Makers of trailers, machine frames and steel containers weld long seams on work that fills the floor, while cranes keep the space above it busy. They need a wall-mounted six-axis welding robot with a twin-wire torch, which travels along its own rail beside the work. We sell it from a catalogue to integrators, who set modules in a row and fit cell guards. Some will later change to a single-wire torch, whose cable mustn't swing beside the wrist in narrow work.

The robot works indoors, in fume and spatter, on 400 V three-phase supply. The control cabinet, power sources and water cooler (4 bar) are separate. We have machining, gear cutting, sheet metal and welding shops; suppliers offer all common casting, moulding, forging and printing processes, heat treatment and drive components.

| Need | Target or limit |
|---|---|
| Output | 300 a year |
| Payload | 20 kg, centred up to 100 mm ahead of the tool face and 80 mm off its axis |
| Reach, first axis to wrist centre | at least 1,600 mm |
| Rail | at least 1,500 mm of travel, 1 m/s |
| Joint speed | main axes 150°/s, wrist axes 300°/s |
| Return to a taught point, at the tool face | ±0.1 mm |
| Arm mass, for the buyer's hoist | at most 300 kg |
| Floor strip for the supports | at most 400 mm deep |
| Torch | two 1.2 mm wires, 300 A each, insulated from each other, at most 25 mm apart at the arcs |
| Single-wire cable | up to 35 mm thick |
| Tool face | screws and pin to ISO 9409-1-63-4-M6 |
| Protection | IP54 |
| Works cost, without separate units | at most €60,000 |

# The design

**What the wall does to the loads**

1. **Gravity turns the first axis.** J1 lies level, so it holds weight all day. At full sideways stretch the payload alone asks 20 × 9.81 × 2.01 m = 394 Nm. With the arm's own weight I estimate 1,300 Nm, still to be tested.

2. **An emergency stop sizes the support.** Arm and payload hang about 1.1 m in front of the columns: 270 × 9.81 × 1.1 = 2.9 kNm. J2 can add 6.1 kNm in an emergency stop. I use 9 kNm across the rail; the thrust of the braked arm isn't in it, so the stand needs ample reserve. That thrust acts about 1.6 m above the floor and has to be worked out; columns, feet and floor anchors must then be sized for both together.

**A stand on a narrow strip of floor**

3. **One line of columns.** An A-frame would be stiffer, but even with legs only 272 mm apart, under the beam's webs, feet 220 mm deep would take 492 mm of the 400 mm strip. Two 100 × 100 × 8 mm tubes stand on feet 320 mm deep. One column taking everything sees 9,000,000 / 76,000 mm³ = 118 MPa. Knee braces run along the rail only.

4. **A closed box beam.** It is 1,000 mm high and 280 mm over its 8 mm webs. An open section would bear twist only by bending its flanges sideways. The closed box takes 9 kNm as shear: 9,000,000 / (2 × 272 × 988 × 8) = 2 MPa. Bulkheads stand over the columns' cross walls and lead the moment down.

5. **Rail.** Size 35 guides lie 655 mm apart. The 9 kNm puts 13.7 kN on each guide. The block nearer the robot, 130 mm from its axis against 540 mm, takes up to 11.1 kN of that, against 49.5 kN. The gearmotor's 150 Nm on an 80 mm pinion radius gives 1,875 N, rated at 1,800 N for some 500 kg. Its 180 mm pilot is larger than the 168 mm pinion, so both come out from the front. A jack screw sets the mesh.

6. **Rail ends.** A cam trips the limit switch 15 mm before each buffer. At 1 m/s the buffer takes 250 J, plus 4,500 N × 0.05 m = 225 J from the drive. It is rated at 500 J. The 5% to spare rests on an estimated mass, which J1's larger reducer raises; the mass must be summed again, or a larger buffer fitted.

**Reach and joints**

7. **Links.** 150 + 790 + √(250² + 835²) gives 1,812 mm of reach.

8. **J1 has a hollow centre.** A motor on the axis would save the 26:104 gear stage, but would push the harness outside, where ±185° winds it round the turret. The motor therefore stands 130 mm aside, and a 56 mm bore takes the cables. The range exceeds one turn, so there is no plain fixed stop; tapped holes take a stop for smaller ranges.

9. **J2 and J3 have coaxial motors.** Nothing needs to pass through these joints, so a gear stage would only add play.

10. **Drives.** Gearing is taken at 80% and hypoid sets at 65%. The needs of J1 to J3 are estimates from the mass budget.

| Axis | Motor × ratio × efficiency, Nm | Reducer, Nm | Need, Nm | Motor speed / limit, rpm |
|---|---|---|---|---|
| J1 | 18 × 124 × 0.8 = 1,786 | 1,176 | 1,300 | 4,030 / 4,100 at 195°/s |
| J2 | 18 × 137 × 0.8 = 1,973 | 1,225 | about 1,100 | 3,996 / 4,100 at 175°/s |
| J3 | 5.5 × 134 × 0.8 = 590 | 600 | about 400 | 4,030 / 4,500 at 180°/s |
| J4 | 1.3 × 72 × 0.65 = 61 | – | 42 | 4,320 / 5,000 at 360°/s |
| J5 | 1.3 × 83 × 0.65 = 70 | – | 55 (39 + J6's 16) | 4,992 / 5,000 at 360°/s |
| J6 | 1.3 × 51.2 × 0.65 × 0.8 = 35 | – | 16 | 4,693 / 5,000 at 550°/s |

11. **Bearings and screws.** J4's bearings, 47 mm apart, see about 270 / 0.047 = 5.7 kN against 18.3 kN. Crossed rollers of 27.7 kN carry J5 and J6. Class 12.9 reducer screws hold by friction 6,800 Nm at J2, against 6,125 Nm in an emergency stop. Tightening by torque scatters by more than these 11%, J1's 16% and J3's 10%, so all three reducers need more dowels or screws. For IP54, lip seals, O-rings and sealant close the gear rooms. Slit plugs of soft foam close the cable rooms: one in the top of J1's tube, loose enough for the harness to turn in it by some 130° each way, and one in the window between the forearm's tunnel and the wrist motors. They are cut to fit at assembly, so the model leaves them out. The motors' plugs under the sheet covers are sealed to IP67.

12. **Iron inside, aluminium outside.** The base is cast iron, turret and upper arm are ductile iron, for stiffness. The castings of elbow, forearm and wrist are aluminium A356, because their weight loads J1 and counts against the 300 kg.

**A wrist for one cable, a torch with two**

13. **Hollow wrist.** A solid wrist is simpler but leaves a single-wire cable swinging outside. J4 has a 54 mm bore and the tool face 50 mm, so a 35 mm cable passes beside the 13 mm wrist harness. The three small motors sit behind the wrist.

14. **The tandem conduits stay outside.** Two 52 mm conduits can't share a 50 mm bore, and a bore for both would exceed the 70 mm bearings. They hang from a mast on the carriage.

15. **Two necks in one nozzle.** Two separate nozzles of this shape, 36 mm wide at the top, would hold the arcs 28 mm apart even when toed in by 9°. Here the necks converge by 9°: the wires are 20.5 mm apart at the tips and 18 mm at an arc 15 mm further on. Each copper neck has 68 mm² of section, so 300 A makes 4.4 A/mm². Water reaches each tip holder and the nozzle's holder. Laminate, PTFE and silicone insulate the necks; a laminate disc insulates the torch from the arm.

**Cables and hoses**

16. **Twist needs length.** The harness lies free for 440 mm along J1 and 420 mm along J4: 185 / 0.44 = 420°/m and 200 / 0.42 = 476°/m. Many robot cables bear only 360°/m: suppliers must confirm ours, or the free lengths grow to 514 and 556 mm. Conduits hold the loops past J2 and J3. On the rail, an energy chain has one lane for cables and one for each feeder's supplies.

**What 300 a year and €60,000 allow**

17. **Sand castings.** Die-casting tools would be spread over too few arms, and welded housings would need more fitting. Cores form the hollows; joint faces carry 3 mm of machining stock.

18. **Shared drives.** J1 and J2 use one motor size and J4 to J6 another, with the same spur wheels.

**Making**

- Beam and carriage: laser-cut plate and sawn stock, welded; guide, rack and drive seats are milled afterwards.
- Castings: both upper-arm joints are machined in one set-up; each coaxial joint's motor and reducer seats are bored in line.
- Spur gears: hobbed, case-hardened and ground.
- Sheet covers: laser-cut, and bent where needed.
- Torch: bent copper tube, turned and milled copper, brass and laminate.
- Bought: 400 V motors, cycloidal reducers, hypoid sets, bearings, guides, rack, seals, feeders, chain and connectors.

**Assembly**

1. Anchor the stand; fit guides, rack, carriage and gearmotor.
2. Bolt on the base with its reducer, then the turret and J1 motor.
3. Add the J2 drive and upper arm.
4. Build elbow and forearm on the bench, shimming the J4 gears; hang them on the arm.
5. Build and shim the wrist; screw it to the forearm.
6. Lay the harness with J1 and J4 at zero; press the foam plugs in round it; close the covers.
7. Fit torch, feeders and conduits; fill with grease and oil.

**Service**

- Tips, diffusers and neck bushes are wear parts.
- Backup cells sit behind an outside lid.
- Stop pins that bend in an overrun are drawn by their M12 thread.

**Check**

| Target | Verdict |
|---|---|
| 300 a year | Processes chosen for it; capacity to be tested |
| 20 kg | Missed for continuous holding at full sideways stretch: 1,300 against 1,176 Nm, so part of a cycle only; about 13 kg can stay there. As the 1,300 Nm is an estimate, J1 needs a hollow reducer rated a fifth higher, for at least 1,560 Nm, which its motor can already drive; base and turret must be fitted to it, and it will probably add to the arm's mass. The wrist holds the payload's 42, 55 and 16 Nm; its own weight has still to be added |
| Reach | Met, 1,812 mm |
| Rail | Travel met, 1,650 mm between the points where the limit switch trips; 1 m/s to be tested |
| Joint speed | Met for each axis alone. J5 also turns J6's motor: both at 300°/s can ask 5,120 rpm, so the controller holds the sum of their speeds to 585°/s; the buyer has yet to say if that will do |
| ±0.1 mm | To be tested. J6's mitre gears alone allow 0.12 mm of total play at the torch's wire |
| Arm mass | 250 kg by budget with J1's present reducer; to be weighed with the larger one |
| Floor strip | Met with the present feet, 320 mm; if the thrust asks for deeper ones, 80 mm is left |
| Torch | Spacing met, 18 mm; heat, with the cooler at 4 bar, and insulation to be tested |
| Single-wire cable | Room met, 35 + 13 mm in 54 mm. The harness is tied on J4's axis and must give way, so their twist together is to be tested |
| Tool face | Met: four M6 on 63 mm and a 6 mm pin |
| IP54 | To be tested, above all the foam plug in J1's tube, in which the harness turns. Guides and rack lie open to spatter; covers must be added |
| Cost | Not costed; served by sand castings, shared motors and plate weldments |

The weakest point is the stand across the rail. Under J2's rated torque two columns tilt by 0.7 mrad, which moves a wire 1.8 m out by 1.3 mm. Stiffer columns must cut that when the stand is resized. Modules can't be joined in a row yet: the beam needs a splice, limit cams that unscrew instead of welded ones, and guides and rack that run through to its ends. The beam has also outgrown its 750 kg budget, mostly through its nine bulkheads, so its weight must be summed anew.

The model that follows still shows J1's present reducer and a stand sized without the thrust. I hold back its release until both, and the open points above, are put right.

design.py (build123d, millimetres) builds the pieces and their assembly, and ends with product, the parts list, where each made piece names the folder of its shop programs. Its other words: bodies: what moves as one, the first standing still; joins: how the copies of a body hold; joints: a tree, each at 0 in the pose drawn; stops: copies that meet at the end of a range; couples: gears, screws, belts and cables; cables: drawn only; order: each copy with the way it comes from, and how far; show: about six seconds of the product at work; stands: false if it is held, hung or bolted down; mounted: what a wall, door or bench holds; yearly: how many are made in a year; spec: the ratings, loads, sizes and flows of such a product; drives: what moves each axis; tools: tool points with their payload; harnesses: wires and cables with their ends, holds and runs, cut to length. Part 1 of 7:

FILE: design.py
"""Six-axis hollow-wrist welding robot with a tandem torch, wall-mounted on a rail carriage."""

from collections import defaultdict
from math import acos, asin, atan2, cos, degrees, hypot, pi, radians, sin, sqrt, tan
from typing import NamedTuple

from build123d import *


X, Y, Z = Vector(1, 0, 0), Vector(0, 1, 0), Vector(0, 0, 1)

# ------------------------------------------------------------------------------------------- axes and pose
J1_HEIGHT = 1590
SHOULDER_X, SHOULDER_Z = 150, 525
UPPER_ARM, ELBOW_OFFSET, FOREARM, FLANGE = 790, 250, 835, 100
POSE = {"J1": 166, "J2": -56, "J3": -52, "J4": -118, "J5": 97, "J6": -51}
# These are the arm's own ranges; zones in the controller keep it off its carriage, the conduits' hanger and its torch
LIMITS = {"J1": (-185, 185), "J2": (-100, 160), "J3": (-173, 90), "J4": (-200, 200), "J5": (-180, 180), "J6": (-450, 450)}

# ------------------------------------------------------------------------------------------- holes and screws
# Screws and plugs go in with thread locker, which also seals those that reach a gear room. Motors and the rear cover seal on O-rings;
# the other machined faces of the gear rooms get anaerobic flange sealant, round each screw hole too
PITCH = {3: 0.5, 4: 0.7, 5: 0.8, 6: 1, 8: 1.25, 10: 1.5, 12: 1.75, 16: 2}
FINE_PITCH = {"Screw plug": 1, "Sight glass": 1.5}
CLEARANCE = {3: 3.4, 4: 4.5, 5: 5.5, 6: 6.6, 8: 9, 10: 11, 12: 13.5, 16: 18}
CAP_HEAD = {3: (5.5, 2.5), 4: (7, 3), 5: (8.5, 4), 6: (10, 5), 8: (13, 6), 10: (16, 8), 12: (18, 10)}  # ISO 4762: head, key
EDGE = 0.5  # lead-in chamfer of seats and spigots
PLAY = 0.04  # comes off a spigot's diameter
ROOM = 0.12  # play of a large spigot in a milled seat; for a reducer's output flange it is added to the seat
SNUG = 0.02  # the h7 pilot of a reducer's case or of a main motor in its H7 seat; the two seats of a joint are honed in line, which keeps the sun within 0.02
SQUEEZED = 0.75  # an O-ring's height in its seat, in cords
TIGHT, SEATED, CUP_TIGHT = 0.09, 0.01, 0.05  # interference of a pressed tube, of a bearing ring, and of a drawn cup in aluminium
NIP, SHIM = 0.2, 1  # a clamped bearing ring stands so far out of its seat; the mean thickness of the shims, which are ground to suit
STOCK = 3  # is machined off a cast face
POINT, HSS_POINT = tan(radians(20)) / 2, tan(radians(31)) / 2  # drill points of 140 and 118 degrees, in diameters


class Hole(NamedTuple):
    """at: the mouth; way: out of the metal; kind: drill, tap, ream, flat (a counterbore), bore (a seat) or sink."""
    at: Vector
    way: Vector
    d: float
    depth: float
    kind: str = "drill"
    through: bool = False
    tip: float = POINT
    fine: float = 0

    @property
    def pitch(self):
        return self.fine or PITCH[self.d]


class Band(NamedTuple):
    """A groove on a turned piece or, with a pitch, its outside thread."""
    d: float
    start: float
    end: float
    pitch: float = 0


class Screws(NamedTuple):
    """spots lie on the tapped face; way points to the heads, which bear grip away, sink below the surface."""
    spots: list
    way: Vector
    m: int
    grip: float
    length: int
    sink: float = 0
    head: str = "Screw"

    @property
    def name(self):
        return f"{self.head} M{self.m}x{self.length}"

    def tapped(self, through=0):
        depth = through or self.length - self.grip + 1.5 * PITCH[self.m]
        return [Hole(Vector(s), self.way, self.m, depth, "tap", bool(through), fine=FINE_PITCH.get(self.head, 0)) for s in self.spots]

    def passed(self):
        seats = [Vector(s) + self.way * self.grip for s in self.spots]
        holes = [Hole(s, self.way, CLEARANCE[self.m], self.grip, through=True) for s in seats]
        if self.head == "Countersunk screw":
            return holes + [Hole(s, self.way, 2.24 * self.m, 1.12 * self.m, "sink") for s in seats]
        return holes + [Hole(s + self.way * self.sink, self.way, CAP_HEAD[self.m][0] + 1, self.sink, "flat") for s in seats if self.sink]

    def places(self):
        return [Plane(Vector(s) + self.way * self.grip, z_dir=self.way).location for s in self.spots]

    def seen(self, place):
        """The same screws in the frame in which their own frame lies at place."""
        return self._replace(spots=[point(place, s) for s in self.spots], way=heading(place, self.way))


def point(place, *p):
    return (place * Pos(Vector(*p))).position


def heading(place, way):
    return point(place, way) - place.position


def hole(at, *sizes, **words):
    return Hole(Vector(at), *sizes, **words)


def on_x(x, y=0, z=0):
    """Sketch plane with y across and z up."""
    return Plane((x, y, z), Y, X)


def on_y(y, x=0, z=0):
    """Sketch plane with x across and z up; it faces -y."""
    return Plane((x, y, z), X, -Y)


def on_z(z, x=0, y=0):
    return Plane((x, y, z), X, Z)


def polar(r, angle):
    return r * cos(radians(angle)), r * sin(radians(angle))


def circle_of(plane, r, angles):
    return [plane.from_local_coords(polar(r, a)) for a in angles]


def grid_of(plane, us, vs):
    return [plane.from_local_coords((u, v)) for u in us for v in vs]


def earth_screw(at, way, length):
    """Its head bears on an earth wire's ring terminal; under that a toothed washer bites into a spot that is left bare of paint."""
    return Screws([at], way, 6, TOOTHED_WASHER + RING_TERMINAL, length)


TOOTHED_WASHER, RING_TERMINAL = 0.7, 1
CORNERS = (45, 135, 225, 315)
SIX, EIGHT = range(0, 360, 60), [22.5 + 45 * k for k in range(8)]


# ------------------------------------------------------------------------------------------- drives
# The reducers' screws are class 12.9, tightened to 16, 39, 77 and 135 N m (M6 to M12) for 15, 28, 45 and 65 kN. At a friction of 0.15 carrier and case hold
# 6800 and 9500 N m at J1, 7000 and 6800 at J2, 3550 and 3300 at J3; an emergency stop brings five times the rating: 5880, 6125 and 3000.
class Servo(NamedTuple):
    """An AC servo: flange face on z = 0, shaft toward +z, sockets toward +x."""
    name: str
    flats: float
    flange: float
    length: float
    plate: float
    cap: float
    cap_length: float
    pilot: float
    bolt_r: float
    bolt: int
    shaft: float
    shaft_length: float
    key: float
    end_screw: int
    cord: float


LARGE = Servo("Large servo", 160, 14, 214, 12, 108, 42, 110, 90, 8, 24, 24, 8, 8, 3)
MEDIUM = Servo("Medium servo", 108, 10, 130, 6, 102, 46, 80, 63, 6, 16, 20, 5, 5, 3)
SMALL = Servo("Small servo", 60, 8, 102, 3, 54, 20, 50, 35, 5, 14, 30, 5, 5, 2)
KEY_RISE = {4: 1.8, 5: 2.3, 8: 3.3, 10: 3.3}  # DIN 6885: hub keyway depth by key width
SHAFT_COLLAR, KEY_END, MOTOR_PILOT = 4, 23, 3
MOTOR_SEAL = 5  # width and radial height of the lip seal in a motor's pilot, which keeps the gear room's oil or grease from its brake


class Reducer(NamedTuple):
    """A two-stage cycloidal reducer: the case's mounting face on z = 0, the carrier's at z = length."""
    name: str
    r: float
    length: float
    pilot: float
    bolt_r: float
    output: float
    pins: int
    pin_circle: float
    pin_r: float
    throw: float
    window: float
    module: float
    sun: int
    planet: int
    bore: float

    @property
    def crank_r(self):
        return self.module * (self.sun + self.planet) / 2

    @property
    def ratio(self):
        return 1 + self.pins * self.planet / self.sun


# Pins, throws and tooth numbers
RV1 = Reducer("J1 reducer", 125, 69, 214, 117, 190, 60, 104, 2.6, 1.2, 20, 2, 48, 24, 74)
RV2 = Reducer("J2 reducer", 111, 55, 186, 101, 156, 40, 84, 3, 1.4, 17, 1.5, 15, 51, 26)
RV3 = Reducer("J3 reducer", 90, 55, 148, 82, 124, 40, 68, 2.5, 1.1, 14, 1, 18, 60, 22)
END_PLATE, DISC, DISC_LEVELS, OUTPUT_PLATE = 13, 10, (14, 25), 36
CRANKS, POSTS = (0, 120, 240), (60, 180, 300)

J1_MODULE, J1_PINION, J1_WHEEL = 2, 26, 104
J1_MOTOR_ANGLE = 105
J1_MOTOR = polar(J1_MODULE * (J1_PINION + J1_WHEEL) / 2, J1_MOTOR_ANGLE)
SPUR_MODULE, SPUR_PINION, SPUR_WHEEL = 1, 20, 32  # first stage of J4, J5 and J6
SPUR_CENTRES = SPUR_MODULE * (SPUR_PINION + SPUR_WHEEL) / 2
HYPOID = {"J4": 45, "J5": 52, "J6": 32}
MITRE_MODULE, MITRE_TEETH, MITRE_FACE = 3, 29, 9
MITRE_R, MITRE_BACK, MITRE_SHOULDER = MITRE_MODULE * MITRE_TEETH / 2, 51, 78
BACKLASH = 0.06  # in modules, on each spur wheel
MITRE_BACKLASH = 0.01  # in mm on each gear: no reduction follows them
# Along a wrist drive from its motor's flange: the spur stage, a ring nut, the hypoid pinion's pair of bearings, its needle bearing and its head
MOTOR_PLATE, SPUR_FROM, SPUR_TO, SPUR_FLOOR, PAIR_FROM = 20, 43, 51, 54, 64
PINION_BEARING, NEEDLE_BEARING, PINION_KEY = (12, 32, 10), (15, 21, 12), (16, 4)
PAIR_TO = PAIR_FROM + 2 * PINION_BEARING[2]
RING_NUT_THREAD, PINION_THREAD, PINION_NUT = Band(35, SPUR_FLOOR, 61, 1.5), Band(12, 35, 45, 1), 6
NEEDLE_FROM = {"J4": 107, "J5": 142, "J6": 142}
HYPOID_HEAD, HYPOID_FACE = {"J4": (129, 157), "J5": (159, 177), "J6": (159, 177)}, 7.3  # the ring's face lies so far from the pinion's axis

# ------------------------------------------------------------------------------------------- base (z along J1)
BASE_SIDE, BASE_PITCH, BASE_TOP, FOOT, BASE_ROOF = 343, 300, 240, 25, 218
BASE_R, BASE_TOP_R, BASE_WALL, PANEL_X, PANEL = 170, 157, 9, -150, 6
TIE_SHEET, OUTLET_SHEET = 5, 3
TURRET_Z = 305
TUBE_D, TUBE_BORE, TUBE_FROM, TUBE_TO = 65, 56, 224, 370
J1_FACE = TURRET_Z - RV1.length
RV1_AT = Plane((0, 0, TURRET_Z), X, -Z).location
J1_CARRIER_SCREWS = Screws(circle_of(on_z(J1_FACE), 78, [p + a for p in POSTS for a in (-19, 0, 19)]), -Z, 12, 16, 35, 2)
BASE_DOWELS = [(112, 158, 0), (-112, -158, 0)]
PANEL_SCREWS = Screws(grid_of(on_x(PANEL_X), (-111, 111), (40, 198)), -X, 6, PANEL, 12)
SOCKET_AT, BATTERY_AT, AIR_AT = (-40, 160), (-52, 86), (22, 96)
PANEL_FACE = PANEL_X - PANEL
SOCKET_SCREWS = Screws(grid_of(on_x(PANEL_FACE, *SOCKET_AT), (-65, 65), (-16, 16)), -X, 4, 4, 8)  # heavy-duty housing 24B: 130 x 32
BATTERY_SCREWS = Screws(grid_of(on_x(PANEL_FACE, *BATTERY_AT), (-38, 38), (-36, 36)), -X, 4, 4, 10)
LID_SCREWS = Screws(grid_of(on_x(PANEL_FACE, *BATTERY_AT), (-38, 38), (0,)), -X, 4, 8, 12, head="Slotted screw")
EARTH_SCREW = earth_screw((PANEL_FACE, 88, 70), -X, 8)
BASE_ANGLE_SCREWS = Screws(grid_of(on_x(PANEL_X), (38, 62), (60,)), -X, 5, PANEL, 12)

# ------------------------------------------------------------------------------------------- turret
TURRET_R, TURRET_PARTING, TURRET_TOP, J1_SEAT, TURRET_PAD = 170, 345, 360, 365, 641
REDUCER_Y, ARM_Y, J2_SEAT, HOOD_Y = -45, -100, -8, 40
J1_MOTOR_AT = Plane((*J1_MOTOR, J1_SEAT), -X, -Z).location
J2_MOTOR_AT = Plane((SHOULDER_X, J2_SEAT, SHOULDER_Z), -Z, -Y).location
RV2_AT = Plane((SHOULDER_X, REDUCER_Y, SHOULDER_Z), Z, -Y).location
WHEEL_FROM, WHEEL_TO, WHEEL_HUB = 326, 338, 340
J1_CASE_SCREWS = Screws(circle_of(on_z(TURRET_Z), RV1.bolt_r, (45, 60, 165, 195, 210, 225, 270, 285, 300, 315)), Z, 10, 53, 70, 2)
J1_SUNK_SCREWS = Screws(circle_of(on_z(TURRET_Z), RV1.bolt_r, (75, 135)), Z, 10, 48, 65, 12)  # under the motor
WHEEL_SCREWS = Screws(circle_of(on_z(WHEEL_FROM), 51, SIX), Z, 5, 6.5, 12, 5.5)
J2_CASE_SCREWS = Screws(circle_of(Plane.XY, RV2.bolt_r, [22.5 * k for k in range(16)]), Z, 8, 38, 50, 13)
# Each hard stop is a pin of S355, pressed deep into its casting, in a urethane sleeve. It bears the drive's peak torque at 255 (J2) and 280 MPa (J3).
# An overrun at full speed (485 and 175 J) bends it by 12 and 8 degrees at 65 and 35 kN, which seat and lug bear; it is then drawn by its thread and renewed
BUFFER_D, BUFFER_HIGH, STOP_TIGHT = 40, 45, 0.05
LUG_BACKING = 30  # a lug runs on so far behind its striking end
J2_STOP_R, J2_STOP_ANGLE, J2_LUG_ANGLE = 135, 240, 35
J2_STOP_SEAT = hole(*circle_of(on_y(REDUCER_Y, SHOULDER_X, SHOULDER_Z), J2_STOP_R, [J2_STOP_ANGLE]), -Y, 32, 45, "bore")
LUG_TOP = 354
EYES = Screws(grid_of(on_z(LUG_TOP), (-184,), (-54, 54)), Z, 10, 0, 17, head="Eye bolt")
SHEET, BEND_R = 1.5, 2
BOX_REAR, BOX_FRONT, BOX_SIDES, BOX_TOP, BOX_SHEET = -128, 12, (-56, 38), 575, 2
POST_SCREWS = Screws(grid_of(on_z(TURRET_TOP), (-100, -80), (0,)), Z, 6, TIE_SHEET, 12)
BOX_SCREWS = Screws(grid_of(on_z(TURRET_TOP), (-141,), (-31, 13)), Z, 6, BOX_SHEET, 12)

# ------------------------------------------------------------------------------------------- upper arm (origin on J2)
# Rows: z, half width, inner face, outer face.
ARM_ROWS = [(25, 102, -105, -160), (110, 88, -110, -185), (200, 71, -137, -202), (300, 66, -150, -208), (400, 66, -152, -209),
            (500, 66, -150, -208), (600, 67, -141, -204), (690, 74, -114, -192), (765, 79, -105, -174)]
ARM_WALL, ARM_OPENING, ARM_OPENINGS = 9, 46, (215, 395, 575)
ROOT_R, ROOT_FLOOR, TIP_R, TIP_FLOOR, COVER_SEAT = 115, -126, 90, -123, -212
J2_CARRIER_R, J3_CARRIER_R, RING_SEAT, SPOT_FACE = 60, 47, (18, 2), 22
J2_CARRIER_SCREWS = Screws(circle_of(on_y(ARM_Y), J2_CARRIER_R, [90 + p + a for p in POSTS for a in (-30, -10, 10, 30)]), -Y, 12, 24, 40)
J3_CARRIER_SCREWS = Screws(circle_of(on_y(ARM_Y, 0, UPPER_ARM), J3_CARRIER_R, [90 + p + a for p in POSTS for a in range(-45, 46, 18)]), -Y, 8, 21, 35)
CARRIER_PIN = 8  # a dowel clocks the arm on each carrier
CARRIER_DOWELS = {z: circle_of(on_y(ARM_Y, 0, z), r, [90 + CRANKS[0]]) for z, r in ((0, 70), (UPPER_ARM, 55))}
JACK_BOSS_D, JACK_BOSS_TOP = 26, ROOT_FLOOR - 6  # between the groups of screws; their blanked holes press the arm off its dowel and sealant
ARM_JACK_SCREWS = Screws(circle_of(on_y(JACK_BOSS_TOP), J2_CARRIER_R, [90 + a for a in CRANKS[1:]]), -Y, 8, 0, 12)
HARNESS_COVER_SCREWS = Screws(grid_of(on_y(COVER_SEAT), (-38, 38), (225, 575)), -Y, 6, SHEET, 12)
J3_STOP_R, J3_STOP_ANGLE, J3_LUG_ANGLE = 112, 48.5, 30
LUG_ROWS = [(-72, 21), (-75, 25), (-100, 26), (-128, 34), (-150, 16)]  # y, width

# ------------------------------------------------------------------------------------------- elbow (origin on J3)
J3_SEAT, J4_REAR, J4_FRONT, J4_FLATS, ELBOW_SIDE, HOOD_TOP = -12, 88, 222, 216, 123, 125
J4_SEAT, ELBOW_PAD = 56, 363
J4_PINION = (112, 40)
J4_MOTOR = (J4_PINION[0], J4_PINION[1] + SPUR_CENTRES)
J3_MOTOR_AT = Plane((0, J3_SEAT, 0), Z, -Y).location
J4_MOTOR_AT = Plane((*J4_MOTOR, J4_SEAT), -Y, Z).location
RV3_AT = Plane((0, REDUCER_Y, 0), Z, -Y).location
J4_BEARINGS, J4_SHAFT_END, J4_BORE, J4_MOUTH = (150, 197), 226, 54, 164
J3_CASE_SCREWS = Screws(circle_of(Plane.XY, RV3.bolt_r, range(0, 360, 20)), Z, 6, 38, 50, 13)
J3_STOP_SEAT = hole(*circle_of(on_y(REDUCER_Y), J3_STOP_R, [J3_STOP_ANGLE]), -Y, 26, 40, "bore")
J4_PLATE_SCREWS = Screws([(x, y, J4_SEAT + MOTOR_PLATE) for x, y in ((84, 18), (152, 18), (152, 105), (96, 105))], -Z, 6, MOTOR_PLATE, 30)
J4_PLATE_DOWELS = [(152, y, J4_SEAT + MOTOR_PLATE) for y in (36, 86)]
REAR_COVER_SCREWS = Screws(circle_of(on_x(J4_REAR, 0, ELBOW_OFFSET), 100, range(0, 360, 45)), -X, 5, 8, 16)  # clear of the pinion's seat
J4_RING_SCREWS = Screws(circle_of(on_x(J4_BEARINGS[0]), 41, (30, 150, 270)), -X, 6, 12, 20)
FOREARM_SCREWS = Screws(circle_of(on_x(J4_SHAFT_END), 41, SIX), -X, 8, 85, 100, 3)
ELBOW_COVER_SCREWS = Screws(grid_of(on_y(ELBOW_SIDE), (82, 176), (94,)), Y, 6, SHEET, 12)
OUTLET_AT = Pos(-12, 0, HOOD_TOP) * Rot(0, 0, 180)
OUTLET_SCREWS = Screws(grid_of(Plane.XY, (-16, 16), (12,)), Z, 6, OUTLET_SHEET, 12)

# ------------------------------------------------------------------------------------------- forearm (x along J4, from J3)
ROOT_X, SEAM, HALF_DEPTH, FOREARM_PARTING, FLOOR_Y, OUTER_Y = 223, 640, 70, -70, -30, -135
FOREARM_ROWS = [(ROOT_X, -108, 60, 67), (370, OUTER_Y, 52, HALF_DEPTH), (SEAM, OUTER_Y, 40, HALF_DEPTH)]  # x, outer face, shroud, half depth
WRIST_SEAT = SEAM - MOTOR_PLATE
# The two rings face each other across the pinions, each of which lies nearer its own
PINIONS, WRIST_MOTOR_Z = {"J5": (-104, 20), "J6": (-107, -26)}, {"J5": 31, "J6": -31}
WRIST_MOTORS = {j: (y + sqrt(SPUR_CENTRES ** 2 - (WRIST_MOTOR_Z[j] - z) ** 2), WRIST_MOTOR_Z[j]) for j, (y, z) in PINIONS.items()}
WRIST_MOTOR_AT = {j: Plane((WRIST_SEAT, *at), -Y, X).location for j, at in WRIST_MOTORS.items()}
SEAM_SCREWS = Screws(grid_of(on_x(SEAM), (-39,), (-57, 57)), X, 8, 30, 55)
SEAM_SLEEVE = 12  # diameter and length of the dowel sleeves round them
NOTCH_LEAN = 4  # outward, so that a straight driver passes the cheek
NOTCH_SCREWS = Screws(grid_of(on_x(SEAM), (-122,), (-58.5, 58.5)), Vector(*polar(1, -NOTCH_LEAN)), 6, 14, 25)
WRIST_PLATE_SCREWS = Screws([(SEAM, -44, -30), (SEAM, -44, 30), (SEAM, -123, -2)], -X, 5, MOTOR_PLATE, 30)
WRIST_PLATE_DOWELS = [(SEAM, -44, -16), (SEAM, -44, 16)]
SIDE_COVER_X, SIDE_COVER_SEAT, SIDE_COVER = 482, -135.5, (230, 112)
SIDE_COVER_SCREWS = Screws(grid_of(on_y(SIDE_COVER_SEAT, SIDE_COVER_X), (-105, -35, 35, 105), (-49, 49)), -Y, 4, 2, 8, head="Button screw")

# ------------------------------------------------------------------------------------------- wrist (origin at its centre)
WRIST = Pos(FOREARM, 0, 0)
CHEEK_INNER, CHEEK_OUTER, HEAD_UNDER, HEAD_REAR, HEAD_FRONT, HEAD_R = -66, -124, -56, 26, 70, 63
CHANNEL_FLOOR = -83
J5_BEARING, J6_BEARING, ROLLER_WIDTH = -73, MITRE_BACK + SHIM, 13
J5_BEARING_END = J5_BEARING - ROLLER_WIDTH
J5_CLAMPS, J6_SPLIT = J5_BEARING_END + NIP, J6_BEARING + ROLLER_WIDTH / 2
J5_RING_FACE, J6_RING_FACE, WRIST_BORE = PINIONS["J5"][0] + HYPOID_FACE, PINIONS["J6"][0] - HYPOID_FACE, 50
GEAR_COVER_SCREWS = Screws(circle_of(on_y(CHEEK_OUTER), 65, (25, 80, 135, 225, 280, 335)) + grid_of(on_y(CHEEK_OUTER), (-82,), (-14, 14)), -Y, 4, 4, 10, 4)
CLAMP_RING_SCREWS = Screws(circle_of(on_y(J5_CLAMPS), 55, EIGHT), -Y, 4, 4 + NIP, 12, head="Countersunk screw")
J5_RING_SCREWS = Screws(circle_of(on_y(J5_CLAMPS), 30, SIX), -Y, 5, 8 + SHIM + NIP, 20)
HEAD_SCREWS = Screws(circle_of(on_y(HEAD_UNDER), 54, range(90, 271, 45)), Y, 5, 13, 20, 13)
HEAD_FRONT_SCREWS = Screws(circle_of(on_y(HEAD_UNDER), 54, (-45, 45)), -Y, 5, 8, 16, head="Countersunk screw")
RETAINER_SCREWS = Screws(circle_of(on_x(HEAD_FRONT), 56, EIGHT), X, 4, 13, 20, 5)
J6_GEAR_SCREWS = Screws(circle_of(on_x(J6_SPLIT), 30.5, EIGHT), X, 4, 29, 35, FLANGE - J6_SPLIT - 29)
TOOL_R, TOOL_PIN = 31.5, 6  # screws and pin to ISO 9409-1-63-4-M6, centred on the 80 mm rim; the bore is the hollow wrist's
TOOL_SCREWS = Screws(circle_of(on_x(FLANGE), TOOL_R, CORNERS), X, 6, 16, 25, 12)
TOOL_DOWEL = Vector(FLANGE, 0, TOOL_R)

# ------------------------------------------------------------------------------------------- torch
ADAPTER_X, ADAPTER, ADAPTER_D, BAR, BAR_END, PIVOT_R = 128, 38, 116, 40, 158, 190
BAR_X = ADAPTER_X + ADAPTER / 2
SWIVEL, TILT = -60, 7
KNUCKLE_AT = Pos(BAR_X, 0, PIVOT_R) * Rot(0, 0, SWIVEL)
TORCH_AT = KNUCKLE_AT * Rot(0, TILT - 90, 0)
HOLDER_Y, BODY_Y, GUN_Y, GUN_X, GUN_PITCH = 15, 27, 49, 9, 54
BODY_FROM, BODY_TO, CUFF_SEAT, CUFF_SHOULDER, CUFF_TOP, CONDUIT_END = -35, 85, 70, 125, 155, 188
NECK_D, NECK_KNEE, NECK_R, NECK_BEND, NECK_TOE, NOZZLE_DROP, NECK_END = 16, -110, 120, 15, 4.5, 108, -60
COUPLING_D, COUPLING_FROM, NECK_TOP, COUPLING_TO, STUD_TOP, TIP_HOLDER_LONG = 28, 25, 35, 80, 120, 26
COLLAR_LONG = 12
BRIDGE_Z = -78
NOZZLE_AT = Pos(GUN_X, GUN_Y, NECK_KNEE) * Rot(0, NECK_BEND, 0) * Pos(0, 0, -NOZZLE_DROP)
ADAPTER_SCREWS = Screws(circle_of(on_x(ADAPTER_X), 44, (0, 60, 120, 180, 240, 300)), X, 6, 28, 40, 10)
PIVOT_SCREW = Screws([(0, HOLDER_Y, 0)], -Y, 10, 2 * HOLDER_Y + 2.5, 45)
BODY_SCREWS = Screws([(GUN_X, BODY_Y, 34), (GUN_X, BODY_Y, 56), (-38, BODY_Y, 45)], -Y, 6, 5.5, 20, 6.5)

# ------------------------------------------------------------------------------------------- rail (x along it, y up, z along J1)
RISER, CARRIAGE, GUIDE_HIGH, GUIDE_WIDE, PAD, PAD_WIDE = 23, 20, 55, 34, 20, 50
FACING, DRIVE_SEAT, PAD_SHOULDER = 2, 1, 5  # milled off after welding: riser and block seats, the gearmotor's seat, the seats of guides and rack
CARRIAGE_X, CARRIAGE_Y = (-205, 615), (-540, 500)
CARRIAGE_BACK = -RISER - CARRIAGE
GUIDE_Z = CARRIAGE_BACK + FACING - GUIDE_HIGH
WEB_Z = GUIDE_Z - PAD
# One module of the beam, which goes on along the hall
BEAM_X, BEAM_Y, BEAM_DEEP, WEB, BEAM_FLANGE = (-420, 2560), (-660, 340), 280, 8, 12
GUIDE_X, GUIDE_Y, BLOCK_X = (-280, 2440), (205, -450), (-130, 540)
GUIDE_PITCH, PAD_LONG = 80, (GUIDE_X[1] - GUIDE_X[0]) // 2
RACK_Y, RACK_MODULE, RAIL_PINION, RAIL_DRIVE_X = -290, 4, 40, 370
MESH_SET = 0.4  # the jack screw pushes the gearmotor so far into the rack, which leaves 0.05 of backlash
RAIL_DRIVE_Y = RACK_Y + RACK_MODULE * RAIL_PINION / 2 - MESH_SET
STROKE, STOP_Y, STOP_BLOCK, STOP_WIDE = (-30, 1650), -85, 60, 100
RAIL_BUFFER, STRIKER = 80, 20  # the buffer is as long as wide; 500 kg at 1 m/s and the drive's peak force bring 475 J in its 50 mm of stroke
LIMIT_SWITCH_AT, CAM, CAM_LEAD = Pos(420, 270, -RISER), (75, 30), 15  # a cam trips the switch so far before each buffer
COLUMN_X, COLUMN, COLUMN_WALL, SOLE, BRACE, BRACE_WALL, BRACE_SPAN = (715, 2215), 100, 8, 20, 40, 3, 260
COLUMN_TOP = J1_HEIGHT + BEAM_Y[0]
# A bulkhead stands over each cross wall of a column, and takes the arm's moment from the webs into it
BULKHEAD_X = sorted([BEAM_X[0] + 20, 120, 1230, 1700, BEAM_X[1] - 20, *[x + side * (COLUMN - COLUMN_WALL) / 2 for x in COLUMN_X for side in (1, -1)]])
COLUMNS_AT = [Pos(x, BEAM_DEEP / 2 - WEB_Z) for x in COLUMN_X]
HOME_SWITCH_AT = Pos(CARRIAGE_X[0], RACK_Y - 10, -RISER)
HOME_SWITCH_SCREWS = Screws(grid_of(Plane.XY, (10,), (-12, 12)), Z, 5, 6, 16)
SHELF, SHELF_DEEP, SHELF_Y = 10, 400, CARRIAGE_Y[1]
BEAM_EARTH, CARRIAGE_EARTH = earth_screw((760, 60, BEAM_FLANGE), Z, 12), earth_screw((-160, 330, -RISER), Z, 12)  # on the top flange and on the plate
SPRING_WASHER = 3.5
FOOT_BOLTS = Screws(grid_of(Plane.XY, *[(-BASE_PITCH / 2, BASE_PITCH / 2)] * 2), Z, 16, FOOT + 3 + SPRING_WASHER, 55, head="Hexagon bolt")
GUIDE_SCREWS = Screws(grid_of(Plane.XY, range(GUIDE_X[0] + GUIDE_PITCH // 2, GUIDE_X[1], GUIDE_PITCH), (0,)), Z, 8, 17, 30, 12)
RACK_SCREWS = GUIDE_SCREWS._replace(spots=GUIDE_SCREWS.spots[::2], grip=30, length=45, sink=9)
RACK_SCREW_Y = RACK_Y - 18
RACK_FROM = GUIDE_X[0] + 20  # the home switch leaves this end well before the limit switch meets its cam
BLOCK_SCREWS = Screws(grid_of(on_z(GUIDE_HIGH), (-25, 25), (-25, 25)), Z, 8, 11, 20, 9)
BLOCKS_AT = [Pos(x, y, GUIDE_Z) for y in GUIDE_Y for x in BLOCK_X]
RAIL_DRIVE_AT = Pos(RAIL_DRIVE_X, RAIL_DRIVE_Y, -RISER - DRIVE_SEAT)
# The gearmotor has the flange FF215 of IEC 60072. Its pilot is larger than the pinion, so the two come out together from the front, anywhere on the stroke.
RAIL_DRIVE_SCREWS = Screws(circle_of(Plane.XY, 215 / 2, CORNERS), Z, 12, 14, 30)
DRIVE_FLANGE, DRIVE_PILOT, JACK_BLOCK = 200, 180, 15
JACK_AT = Pos(RAIL_DRIVE_X, RAIL_DRIVE_Y + DRIVE_FLANGE / 2 + 8, -RISER)
JACK_SCREW = Screws([(0, JACK_BLOCK, 7)], Y, 6, 7, 30)
STOP_SCREWS = Screws(grid_of(Plane.XY, (-STOP_BLOCK / 2,), (-30, 30)), Z, 10, 65, 80, 11)
BUFFER_STUD = Screws([(0, 0, -RISER - RAIL_BUFFER / 2 - GUIDE_Z)], X, 12, 0, 25)
STOPS_AT = [Pos(CARRIAGE_X[0] + STROKE[0] - RAIL_BUFFER, STOP_Y, GUIDE_Z), Pos(CARRIAGE_X[1] + STROKE[1] + RAIL_BUFFER, STOP_Y, GUIDE_Z) * Rot(0, 0, 180)]
SHELF_AT = Plane((0, SHELF_Y, -RISER), X, Y).location  # its y runs back over the beam
FEEDERS_AT = [Pos(x, 175, SHELF) for x in (375, 535)]
FEEDER_SCREWS = Screws(grid_of(Plane.XY, (0,), (-158, 158)), Z, 8, 4, 12)
MAST_AT, MAST_D, MAST_WALL, MAST_HIGH, MAST_R = (270, 70), 42, 3, 660, 130  # its top
SADDLE = Vector(45, -775, -35)  # from the shelf's front edge
BOOM = hypot(SADDLE.X - MAST_AT[0], SADDLE.Y - MAST_AT[1])
BOOM_ANGLE = degrees(atan2(SADDLE.Y - MAST_AT[1], SADDLE.X - MAST_AT[0]))
CONDUIT_D, SADDLE_R, SADDLE_PITCH, SADDLE_TOP = 52, 170, 66, 52
BOOM_Z = MAST_HIGH - SADDLE.Z
TIE_MOUNT, TIE_X = 9, 11
# The energy chain lies in a trough on the beam and bends up round the shelf's end to a post. Separators part it into three lanes:
# the cables and the air hose, 97 mm side by side, and the supplies of each feeder, 60 mm
CHAIN_X, CHAIN_Z, CHAIN_R, CHAIN_WIDE, CHAIN_HIGH, CHAIN_BUNDLE = (-170, 640), -345, 180, 280, 64, 40
CHAIN_GUIDE, CHAIN_GUIDE_WALL, CHAIN_GUIDE_LONG = 40, 4, 950
CHAIN_FLOOR = BEAM_Y[1] + CHAIN_GUIDE_WALL
CHAIN_AT = Pos(CHAIN_X[0] - 75, CHAIN_FLOOR + CHAIN_HIGH / 2 + CHAIN_R, CHAIN_Z)  # the centre of its bend
CHAIN_ENDS = {name: Plane((x, CHAIN_FLOOR + rise, CHAIN_Z), -X, Y).location for name, x, rise in zip(("chain", "beam"), CHAIN_X, (2 * CHAIN_R, 0))}
CHAIN_INSIDE, CHAIN_LINKS, CHAIN_PIN, CHAIN_TIE, CHAIN_CHEEK = (250, 45), 21, 50, -18, 6  # end pin and cable tie, from a bracket's middle
LANES, SEPARATORS, SEPARATOR = {"cables": 70, "lead": -22, "trail": -92}, (13, -57), 4  # from the chain's middle; the lanes are 110, 66 and 66 wide
CHAIN_SCREWS = Screws(grid_of(Plane.XY, (-35, 10), (-57, 122)), Z, 6, 4, 12)
TROUGH_SCREWS = CHAIN_SCREWS.seen(Pos(0, 0, -CHAIN_GUIDE_WALL))._replace(grip=CHAIN_SCREWS.grip + CHAIN_GUIDE_WALL, length=20)
LUBRICATOR_AT, DISTRIBUTOR_AT = Pos(910, -32, 40), Pos(920, 72, 40)
LUBRICATOR_SCREWS = Screws(grid_of(Plane.XY, (-62, 62), (-78,)), Z, 5, 4, 10)
DISTRIBUTOR_SCREWS = Screws(grid_of(Plane.XY, (-60, 60), (0,)), Z, 5, 25, 30)
OUTRIGGER_SCREWS = Screws(grid_of(on_z(-RISER), (570,), (-105, -5)), Z, 8, TIE_SHEET, 20)


# =========================================================================================== modelling helpers
def outline(points, r=0):
    """A face through points; corners are rounded by r, or by a point's third number."""
    ends = []
    for before, here, after in zip(points[-1:] + points[:-1], points, points[1:] + points[:1]):
        p, radius = Vector(*here[:2]), here[2] if len(here) > 2 else r
        a, b = (Vector(*before[:2]) - p).normalized(), (Vector(*after[:2]) - p).normalized()
        half = radians(a.get_angle(b)) / 2
        ends.append((p + a * (radius / tan(half)), p + (a + b).normalized() * (radius / sin(half) - radius), p + b * (radius / tan(half))) if radius else (p,))
    edges = []
    for here, after in zip(ends, ends[1:] + ends[:1]):
        if len(here) > 1:
            edges.append(Edge.make_three_point_arc(*here))
        if (after[0] - here[-1]).length > 1e-6:
            edges.append(Edge.make_line(here[-1], after[0]))
    return Face(Wire(edges))


def box_outline(u0, u1, v0, v1, r=0):
    return outline([(u0, v0), (u1, v0), (u1, v1), (u0, v1)], r)


def octagon(flats, r=0, corner=None):
    """A square with its corners cut; a regular octagon unless corner says how far."""
    a = flats / 2
    b = a - corner if corner else a * tan(pi / 8)
    return outline([(a, -b), (a, b), (b, a), (-b, a), (-a, b), (-a, -b), (-b, -a), (b, -a)], r)


def hexagon(flats):
    return outline([polar(flats / sqrt(3), a) for a in SIX])


def disc(d):
    return Face(Wire.make_circle(d / 2))


def slot(length, width):
    return box_outline(-length / 2, length / 2, -width / 2, width / 2, width / 2)


def both_sides(half):
    """Points above the u axis, and their mirror images."""
    return half + [(p[0], -p[1], *p[2:]) for p in reversed(half)]


def pad(plane, face, amount, mode=Mode.ADD):
    return extrude(plane * face, amount, dir=plane.z_dir, mode=mode)


def cove(part, r=3):
    """Rounds a casting's sharp inside corners."""
    sides = defaultdict(list)
    for face in part.faces():
        for edge in face.edges():
            sides[edge].append(face.normal_at(edge @ 0.5))
    fillet([edge for edge in part.edges() if (n := sides[edge])[0].dot(n[-1]) < 0.9 and part.is_inside(edge @ 0.5 + (n[0] - n[-1]).normalized() * 0.3)], r)


def faced(plane, length):
    """Machines a casting's ends: what lies behind the plane, and beyond that length, comes off."""
    pad(plane, disc(600), length, Mode.INTERSECT)


def blend(*sections, mode=Mode.ADD, ruled=True):
    return loft([plane * face for plane, face in sections], ruled=ruled, mode=mode)


def broken(profile, size=EDGE):
    """A turned profile (r, z), anticlockwise, with its square outside corners chamfered."""
    out = []
    for before, here, after in zip(profile[-1:] + profile[:-1], profile, profile[1:] + profile[:1]):
        p = Vector(*here)
        a, b = Vector(*before) - p, Vector(*after) - p
        if here[0] and b.cross(a).Z > 0 and abs(a.dot(b)) < 1e-6 and min(a.length, b.length) > 2 * size:
            out += [tuple(p + v.normalized() * size)[:2] for v in (a, b)]
        else:
            out.append(here)
    return out


def stepped(outside, inside=()):
    """A turned profile from (diameter, from, to) steps, both lists in rising order."""
    outer = [(d / 2, z) for d, *ends in outside for z in ends]
    inner = [(d / 2, z) for d, *ends in inside for z in ends] or [(0, outer[0][1]), (0, outer[-1][1])]
    return broken(outer + inner[::-1])


def spin(profile, plane=Plane.XY, mode=Mode.ADD):
    """Revolves a profile (r, z) about the plane's normal."""
    section = Plane(plane.origin, plane.x_dir, -plane.y_dir) * outline(profile)
    return revolve(section, Axis(plane.origin, plane.z_dir), mode=mode)


def tube(bore, d, z0, z1, plane=Plane.XY, mode=Mode.ADD):
    return spin([(bore / 2, z0), (d / 2, z0), (d / 2, z1), (bore / 2, z1)], plane, mode)


def groove(band):
    tube(band.d, band.d + 10, band.start, band.end, mode=Mode.SUBTRACT)


def drilled_depth(h):
    """How far a hole's drill goes at full diameter."""
    return h.depth + (0.5 if h.through else 2 * h.pitch if h.kind == "tap" else 1.5 if h.kind == "ream" else 0)


def hole_shape(h):
    r, deep, above = h.d / 2, drilled_depth(h), 0.5
    if h.kind == "sink":
        wall = [(r, above), (r, 0), (0, -r)]
    elif h.kind == "bore":
        floor = deep if h.through else h.depth
        wall = [(r + EDGE, 0), (r, -EDGE), (r, -floor), (0, -floor)]
    elif h.through or h.kind == "flat":
        wall = [(r, above), (r, -deep), (0, -deep)]
    elif h.kind == "drill":
        wall = [(r, above), (r, -deep), (0, -deep - h.tip * h.d)]
    else:
        core = r - (h.pitch if h.kind == "tap" else 0.2) / 2
        wall = [(r, above), (r, -h.depth), (core, -h.depth), (core, -deep), (0, -deep - 2 * POINT * core)]
    section = Plane.XZ * outline([(0, wall[0][1])] + wall)
    return Plane(h.at, z_dir=h.way) * Solid.revolve(section, 360, Axis.Z)


def drill(holes):
    add([hole_shape(h) for h in holes], mode=Mode.SUBTRACT)


def flank(module, teeth, r, backlash):
    """Half the angle of an involute tooth at radius r, in degrees."""
    pressure, pitch = radians(20), module * teeth / 2
    roll = acos(min(1, pitch * cos(pressure) / r))
    return degrees((pi / 2 - backlash) / teeth + tan(pressure) - pressure - tan(roll) + roll)


def spur_outline(module, teeth, backlash=BACKLASH):
    """Involute teeth, the first on the x axis."""
    pitch = module * teeth / 2
    root, tip = pitch - 1.25 * module, pitch + module
    low = max(pitch * cos(radians(20)), root + 0.3 * module)
    side = [(r, flank(module, teeth, r, backlash)) for r in (low, (low + tip) / 2, tip)]
    foot, step, edges = side[0][1] + degrees(0.15 * module / root), 360 / teeth, []
    for k in range(teeth):
        up, down = ([polar(r, k * step + way * a) for r, a in side] for way in (-1, 1))
        edges += [Edge.make_line(polar(root, k * step - foot), up[0]), Edge.make_three_point_arc(*up), Edge.make_line(up[2], down[2]),
                  Edge.make_three_point_arc(*down[::-1]), Edge.make_line(down[0], polar(root, k * step + foot)),
                  Edge.make_line(polar(root, k * step + foot), polar(root, (k + 1) * step - foot))]
    return Face(Wire(edges))


def keyway(d, width, z0, z1, plane=Plane.XY):
    """A hub's keyway to DIN 6885."""
    pad(plane.offset(z0), box_outline(0, d / 2 + KEY_RISE[width], -width / 2, width / 2), z1 - z0, Mode.SUBTRACT)


def key(d, width, z0, z1):
    """The key that a bought shaft comes with."""
    pad(on_z(z0), box_outline(d / 4 + 0.5, d / 2 + KEY_RISE[width] - 0.2, -width / 2, width / 2), z1 - z0)


class Leaf(NamedTuple):
    """A flat of a sheet piece, anticlockwise. folds: (from, to, angle, leaf); that leaf's x runs along the edge, its y inward."""
    points: list
    cutouts: list = []
    folds: list = []

    def face(self):
        face = outline(self.points)
        return face.cut(*self.cutouts).face() if self.cutouts else face


def rectangle(u, v, r=0, cutouts=()):
    return Leaf([(u[0], v[0], r), (u[1], v[0], r), (u[1], v[1], r), (u[0], v[1], r)], list(cutouts))


def edge_place(start, end):
    return Pos(*start) * Rot(0, 0, degrees(atan2(end[1] - start[1], end[0] - start[0])))


def folded(leaf, thickness, radius, place):
    """The flats and bends of a sheet piece; a positive angle folds up."""
    solids = [place * Solid.extrude(leaf.face(), Z * thickness)]
    for start, end, angle, flange in leaf.folds:
        edge, level = place * edge_place(start, end), thickness + radius if angle > 0 else -radius
        section = Plane.XZ * box_outline(0, hypot(end[0] - start[0], end[1] - start[1]), 0, thickness)
        solids.append(edge * Solid.revolve(section, abs(angle), Axis((0, 0, level), X * -angle)))
        solids += folded(flange, thickness, radius, edge * Pos(0, 0, level) * Rot(-angle, 0, 0) * Pos(0, 0, -level))
    return solids


def strip(width, length, r=0, cutouts=(), folds=()):
    """A rectangular flange."""
    return Leaf([(0, 0), (0, -length, r), (width, -length, r), (width, 0)], list(cutouts), list(folds))


def punched(d, spots):
    return [Pos(u, v) * disc(d) for u, v in spots]


def motor_screws(servo, place):
    length = {8: 25, 6: 20, 5: 16}[servo.bolt]
    return Screws(circle_of(Plane.XY, servo.bolt_r, CORNERS), -Z, servo.bolt, servo.flange, length).seen(place)


def motor_seat(servo, place, passage, deep, through=True):
    """The pilot's bore, with room for an O-ring ahead of the pilot, and the shaft's passage."""
    way, floor = heading(place, -Z), MOTOR_PILOT + SQUEEZED * servo.cord
    return [hole(place.position, way, servo.pilot, floor, "bore"), hole(place.position - way * floor, way, passage, deep - floor, "flat", through)]


def dowel_holes(spots, way, d=5, deep=8):
    return [hole(at, way, d, deep, "ream") for at in spots]


def mount_screw(mount, length=10):
    return Screws([(0, 0, 0)], Z, 5, 3, length, head="Button screw").seen(mount.location)


def plug(at, way):
    """A grease or oil port."""
    return Screws([at], way, 10, 0, 8, head="Screw plug")


def port(plugged, length):
    """A plug's thread, and the drilling that leads on to the gear room."""
    return [hole(plugged.spots[0], plugged.way, 6, length, through=True), plugged.tapped()[0]._replace(depth=plugged.length + 3)]


def set_screw(tip, way, m, length):
    return Screws([Vector(tip) + way * length], way, m, 0, length, head="Set screw")


DIMPLE = 2


def dimple(screw, deep=DIMPLE):
    """The drilled seat in which a set screw's point bears, deep under the surface."""
    return [hole(screw.spots[0] - screw.way * (screw.length - deep), screw.way, screw.m + 0.2, deep - 1.2 * HSS_POINT, tip=HSS_POINT)]


# =========================================================================================== base
SIDE_BOSS = Vector(-126, 138, 48)  # tapped, on each side of the panel
# At its full range J1 has no fixed stop. Where a cell limits it, the maker's stop block screws to the base's shoulder and its dog to the turret's rim.
J1_STOP_HOLES, J1_DOG_HOLE = [hole(at, Z, 10, 12, "tap") for at in circle_of(on_z(BASE_TOP - 2), 145.5, (-8, 8))], hole((88, -160, 328), -Y, 12, 18, "tap")


def base_casting():
    edge = BASE_SIDE / 2
    with BuildPart() as base:
        spin([(0, -STOCK), (BASE_R, -STOCK), (BASE_TOP_R, BASE_TOP - 2, 8), (140, BASE_TOP - 2), (137, BASE_TOP + STOCK), (0, BASE_TOP + STOCK)])
        blend((on_z(-STOCK), box_outline(PANEL_X - 20, -70, -129, 129, 8)), (on_z(214), box_outline(PANEL_X - 20, -70, -123, 123, 8)))
        pad(on_x(PANEL_X), box_outline(-140, 140, -10, 250), -40, Mode.SUBTRACT)
        for u, v in ((1, 1), (1, -1), (-1, 1), (-1, -1)):
            heel = 62 if u > 0 else 104
            feet = [outline([(u * a, v * b) for a, b in ((50, 120), (62, e), (e - 12, e), (e, e - 12), (e, heel + edge - e), (120, heel + edge - e))], 6) for e in (edge, edge - 1.5)]
            blend((on_z(-STOCK), feet[0]), (on_z(FOOT + 1.5), feet[1]))
        cove(base.part)
        for side in (1, -1):
            blend(*[(on_z(z), box_outline(SIDE_BOSS.X, -70, *sorted((side * 110, side * (SIDE_BOSS.Y + rim))), 2)) for z, rim in ((FOOT, 11), (SIDE_BOSS.Z + 12, 10))])
    return base.part


def base_room(past=1):
    with BuildPart() as room:
        spin([(0, -past), (BASE_R - BASE_WALL, -past), (BASE_R - BASE_WALL, 0), (BASE_TOP_R - BASE_WALL + 1, BASE_ROOF, 14), (0, BASE_ROOF)])
        pad(on_x(PANEL_X + 16), box_outline(-140, 140, -60, 250), -60, Mode.SUBTRACT)
        pad(on_x(PANEL_X - past), box_outline(-106, 106, 44, 194, 14), 70 + past)
    return room.part


FOOT_HOLES = [hole(s + Z * (FOOT + 1.5), Z, CLEARANCE[16], FOOT + 1.5 + STOCK, through=True) for s in FOOT_BOLTS.spots]
FOOT_SEATS = [hole(h.at, Z, 32, 1.5, "flat") for h in FOOT_HOLES]
BASE_HOLES = [hole((0, 0, BASE_TOP), Z, RV1.output + ROOM, BASE_TOP - J1_FACE, "bore"), hole((0, 0, J1_FACE), Z, TUBE_D, J1_FACE - TUBE_FROM, "bore"),
              hole((0, 0, TUBE_FROM), Z, TUBE_BORE, TUBE_FROM - BASE_ROOF, "flat", True), *J1_CARRIER_SCREWS.passed(), *PANEL_SCREWS.tapped(), *FOOT_HOLES, *FOOT_SEATS,
              *dowel_holes(BASE_DOWELS, -Z, 12, 16), *J1_STOP_HOLES, *[hole((SIDE_BOSS.X, side * SIDE_BOSS.Y, SIDE_BOSS.Z), -X, 8, 12, "tap") for side in (1, -1)]]


def make_base():
    with BuildPart() as base:
        add(base_casting())
        faced(Plane.XY, BASE_TOP)
        add(base_room(), mode=Mode.SUBTRACT)
        drill(BASE_HOLES)
    return base.part


def across_x(screws):
    return [(Vector(s).Y, Vector(s).Z) for s in screws.spots]


PANEL_LEAF = Leaf([(-119, 30, 6), (119, 30, 6), (119, 208, 6), (-119, 208, 6)],
                  [Pos(*SOCKET_AT) * box_outline(-54, 54, -18, 18, 2), Pos(*BATTERY_AT) * box_outline(-31, 31, -31, 31, 4), *punched(12.5, [AIR_AT]),
                   *punched(CLEARANCE[6], across_x(PANEL_SCREWS))])
PANEL_PLANE = on_x(PANEL_FACE)
PANEL_HOLES = [h for screws in (SOCKET_SCREWS, BATTERY_SCREWS, LID_SCREWS, EARTH_SCREW) for h in screws.tapped(PANEL)] + BASE_ANGLE_SCREWS.passed()


def make_connector_panel():
    with BuildPart() as panel:
        pad(PANEL_PLANE, PANEL_LEAF.face(), PANEL)
        drill(PANEL_HOLES)
    return panel.part


# The harness is tied to this angle twice: on its way down from the socket, and on J1's axis, along which it rises from the base's foot
ANGLE_R = 3
ANGLE_FACE = 21
ANGLE_BEND = ANGLE_FACE + TIE_SHEET + ANGLE_R
BASE_ANGLE_LEAF = Leaf([(ANGLE_BEND, 50), (72, 50, 3), (72, 82, 3), (ANGLE_BEND, 82)], [], [((ANGLE_BEND, 82), (ANGLE_BEND, 50), 90, strip(32, 154, 4))])

BASE_ANGLE_PLANE, BASE_MOUNTS = on_x(PANEL_X), {name: Plane((x, ANGLE_FACE, 66), way, -Y) for name, x, way in (("panel", -90, Z), ("angle", 0, -Z))}
BASE_ANGLE_HOLES = [h for screws in (BASE_ANGLE_SCREWS, *map(mount_screw, BASE_MOUNTS.values())) for h in screws.tapped(TIE_SHEET)]


def make_tie_angle():
    with BuildPart() as angle:
        add(folded(BASE_ANGLE_LEAF, TIE_SHEET, ANGLE_R, BASE_ANGLE_PLANE.location))
        drill(BASE_ANGLE_HOLES)
    return angle.part


CABLE_TUBE = stepped([(TUBE_D + TIGHT, TUBE_FROM, TUBE_TO)], [(TUBE_BORE, TUBE_FROM, TUBE_TO)])


def make_cable_tube():
    with BuildPart() as cable_tube:
        spin(CABLE_TUBE)
    return cable_tube.part


# =========================================================================================== spur gears
class Gear(NamedTuple):
    """Teeth and hub as (from, to) along z."""
    module: float
    teeth: int
    face: tuple
    hub_d: float
    hub: tuple
    bore: float
    key: float = 0

    def blank(self, grinding=0):
        steps = sorted([(self.module * (self.teeth + 2), *self.face), (self.hub_d, *self.hub)], key=lambda step: step[1])
        return stepped(steps, [(self.bore - 2 * grinding, *self.ends)])

    @property
    def ends(self):
        return min(*self.face, *self.hub), max(*self.face, *self.hub)


CENTRE_WHEEL = Gear(J1_MODULE, J1_WHEEL, (WHEEL_FROM, WHEEL_TO), 86, (WHEEL_TO, WHEEL_HUB), 80)
J1_MOTOR_PINION = Gear(J1_MODULE, J1_PINION, (25, 40), 40, (SHAFT_COLLAR, 25), LARGE.shaft, LARGE.key)
J1_END_WASHER = 6  # it spans the pinion's bore, beyond the shaft's end; a button head keeps clear of the pocket's floor
J1_PINION_SCREW = Screws([(0, 0, LARGE.shaft_length)], Z, LARGE.end_screw, J1_MOTOR_PINION.ends[1] - LARGE.shaft_length + J1_END_WASHER, 35, head="Button screw")
WRIST_PINION = Gear(SPUR_MODULE, SPUR_PINION, (SPUR_FROM, SPUR_TO + 1), 24, (SHAFT_COLLAR, SMALL.shaft_length + 1), SMALL.shaft, SMALL.key)
WRIST_WHEEL = Gear(SPUR_MODULE, SPUR_WHEEL, (SPUR_FROM, SPUR_TO), 20, (SPUR_TO, PAIR_FROM), PINION_BEARING[0], PINION_KEY[1])
RACK_PINION = Gear(RACK_MODULE, RAIL_PINION, (-69, -33), 60, (-33, -13), 32, 10)


def cut_teeth(gear):
    gaps = disc(gear.module * (gear.teeth + 4)) - spur_outline(gear.module, gear.teeth)
    pad(on_z(gear.face[0]), gaps, gear.face[1] - gear.face[0], Mode.SUBTRACT)


def spur_gear(gear, holes=()):
    with BuildPart() as wheel:
        spin(gear.blank())
        cut_teeth(gear)
        if gear.key:
            keyway(gear.bore, gear.key, *gear.ends)
        if holes:
            drill(holes)
    return wheel.part


def make_centre_wheel():
    return spur_gear(CENTRE_WHEEL, WHEEL_SCREWS.passed())


def make_j1_pinion():
    return spur_gear(J1_MOTOR_PINION)


# The wrist pinion's teeth stand ahead of the motor's shaft, beyond a neck for the hob's run-out; a cross hole ends its keyway.
WRIST_PINION_BLANK = stepped([(WRIST_PINION.hub_d, *WRIST_PINION.hub), (SPUR_MODULE * (SPUR_PINION + 2), WRIST_PINION.hub[1], WRIST_PINION.face[1])])
WRIST_PINION_NECK, WRIST_PINION_SCREW = Band(17, WRIST_PINION.hub[1] + 2, WRIST_PINION.face[0]), Screws([(0, 0, SMALL.shaft_length)], Z, SMALL.end_screw, 15, 25, 7)
WRIST_PINION_BORE = hole((0, 0, SHAFT_COLLAR), -Z, SMALL.shaft, SMALL.shaft_length + 1 - SHAFT_COLLAR, "bore")
KEYWAY_RELIEF = hole((WRIST_PINION.hub_d / 2, 0, KEY_END + 3), X, 6, 7, through=True)


def make_wrist_pinion():
    with BuildPart() as pinion:
        spin(WRIST_PINION_BLANK)
        groove(WRIST_PINION_NECK)
        cut_teeth(WRIST_PINION)
        drill([WRIST_PINION_BORE, KEYWAY_RELIEF, *WRIST_PINION_SCREW.passed()])
        keyway(SMALL.shaft, SMALL.key, SHAFT_COLLAR, KEYWAY_RELIEF.at.Z - 1)
    return pinion.part


def make_wrist_wheel():
    return spur_gear(WRIST_WHEEL)


def make_rack_pinion():
    return spur_gear(RACK_PINION)


# =========================================================================================== hard stops
STOP_WALL, STOP_FLOOR = 12, 4


def stop_boss(seat, stock):
    pad(Plane(seat.at, X, Y).offset(-stock), disc(seat.d + 2 * STOP_WALL), stock + seat.depth + STOP_FLOOR)


def stop_pin(seat):
    """Its profile, and the puller's thread with the drilling that lets the air out of the seat."""
    puller = hole((0, 0, BUFFER_HIGH), Z, 12, 20, "tap")
    vent = hole((0, 0, -seat.depth), -Z, 8, seat.depth + BUFFER_HIGH - puller.depth, through=True)
    return stepped([(seat.d + STOP_TIGHT, -seat.depth, 8), (seat.d - 0.1, 10, BUFFER_HIGH)]), [puller, vent]


def make_stop_pin(seat):
    profile, holes = stop_pin(seat)
    with BuildPart() as pin:
        spin(profile)
        drill(holes)
    return pin.part
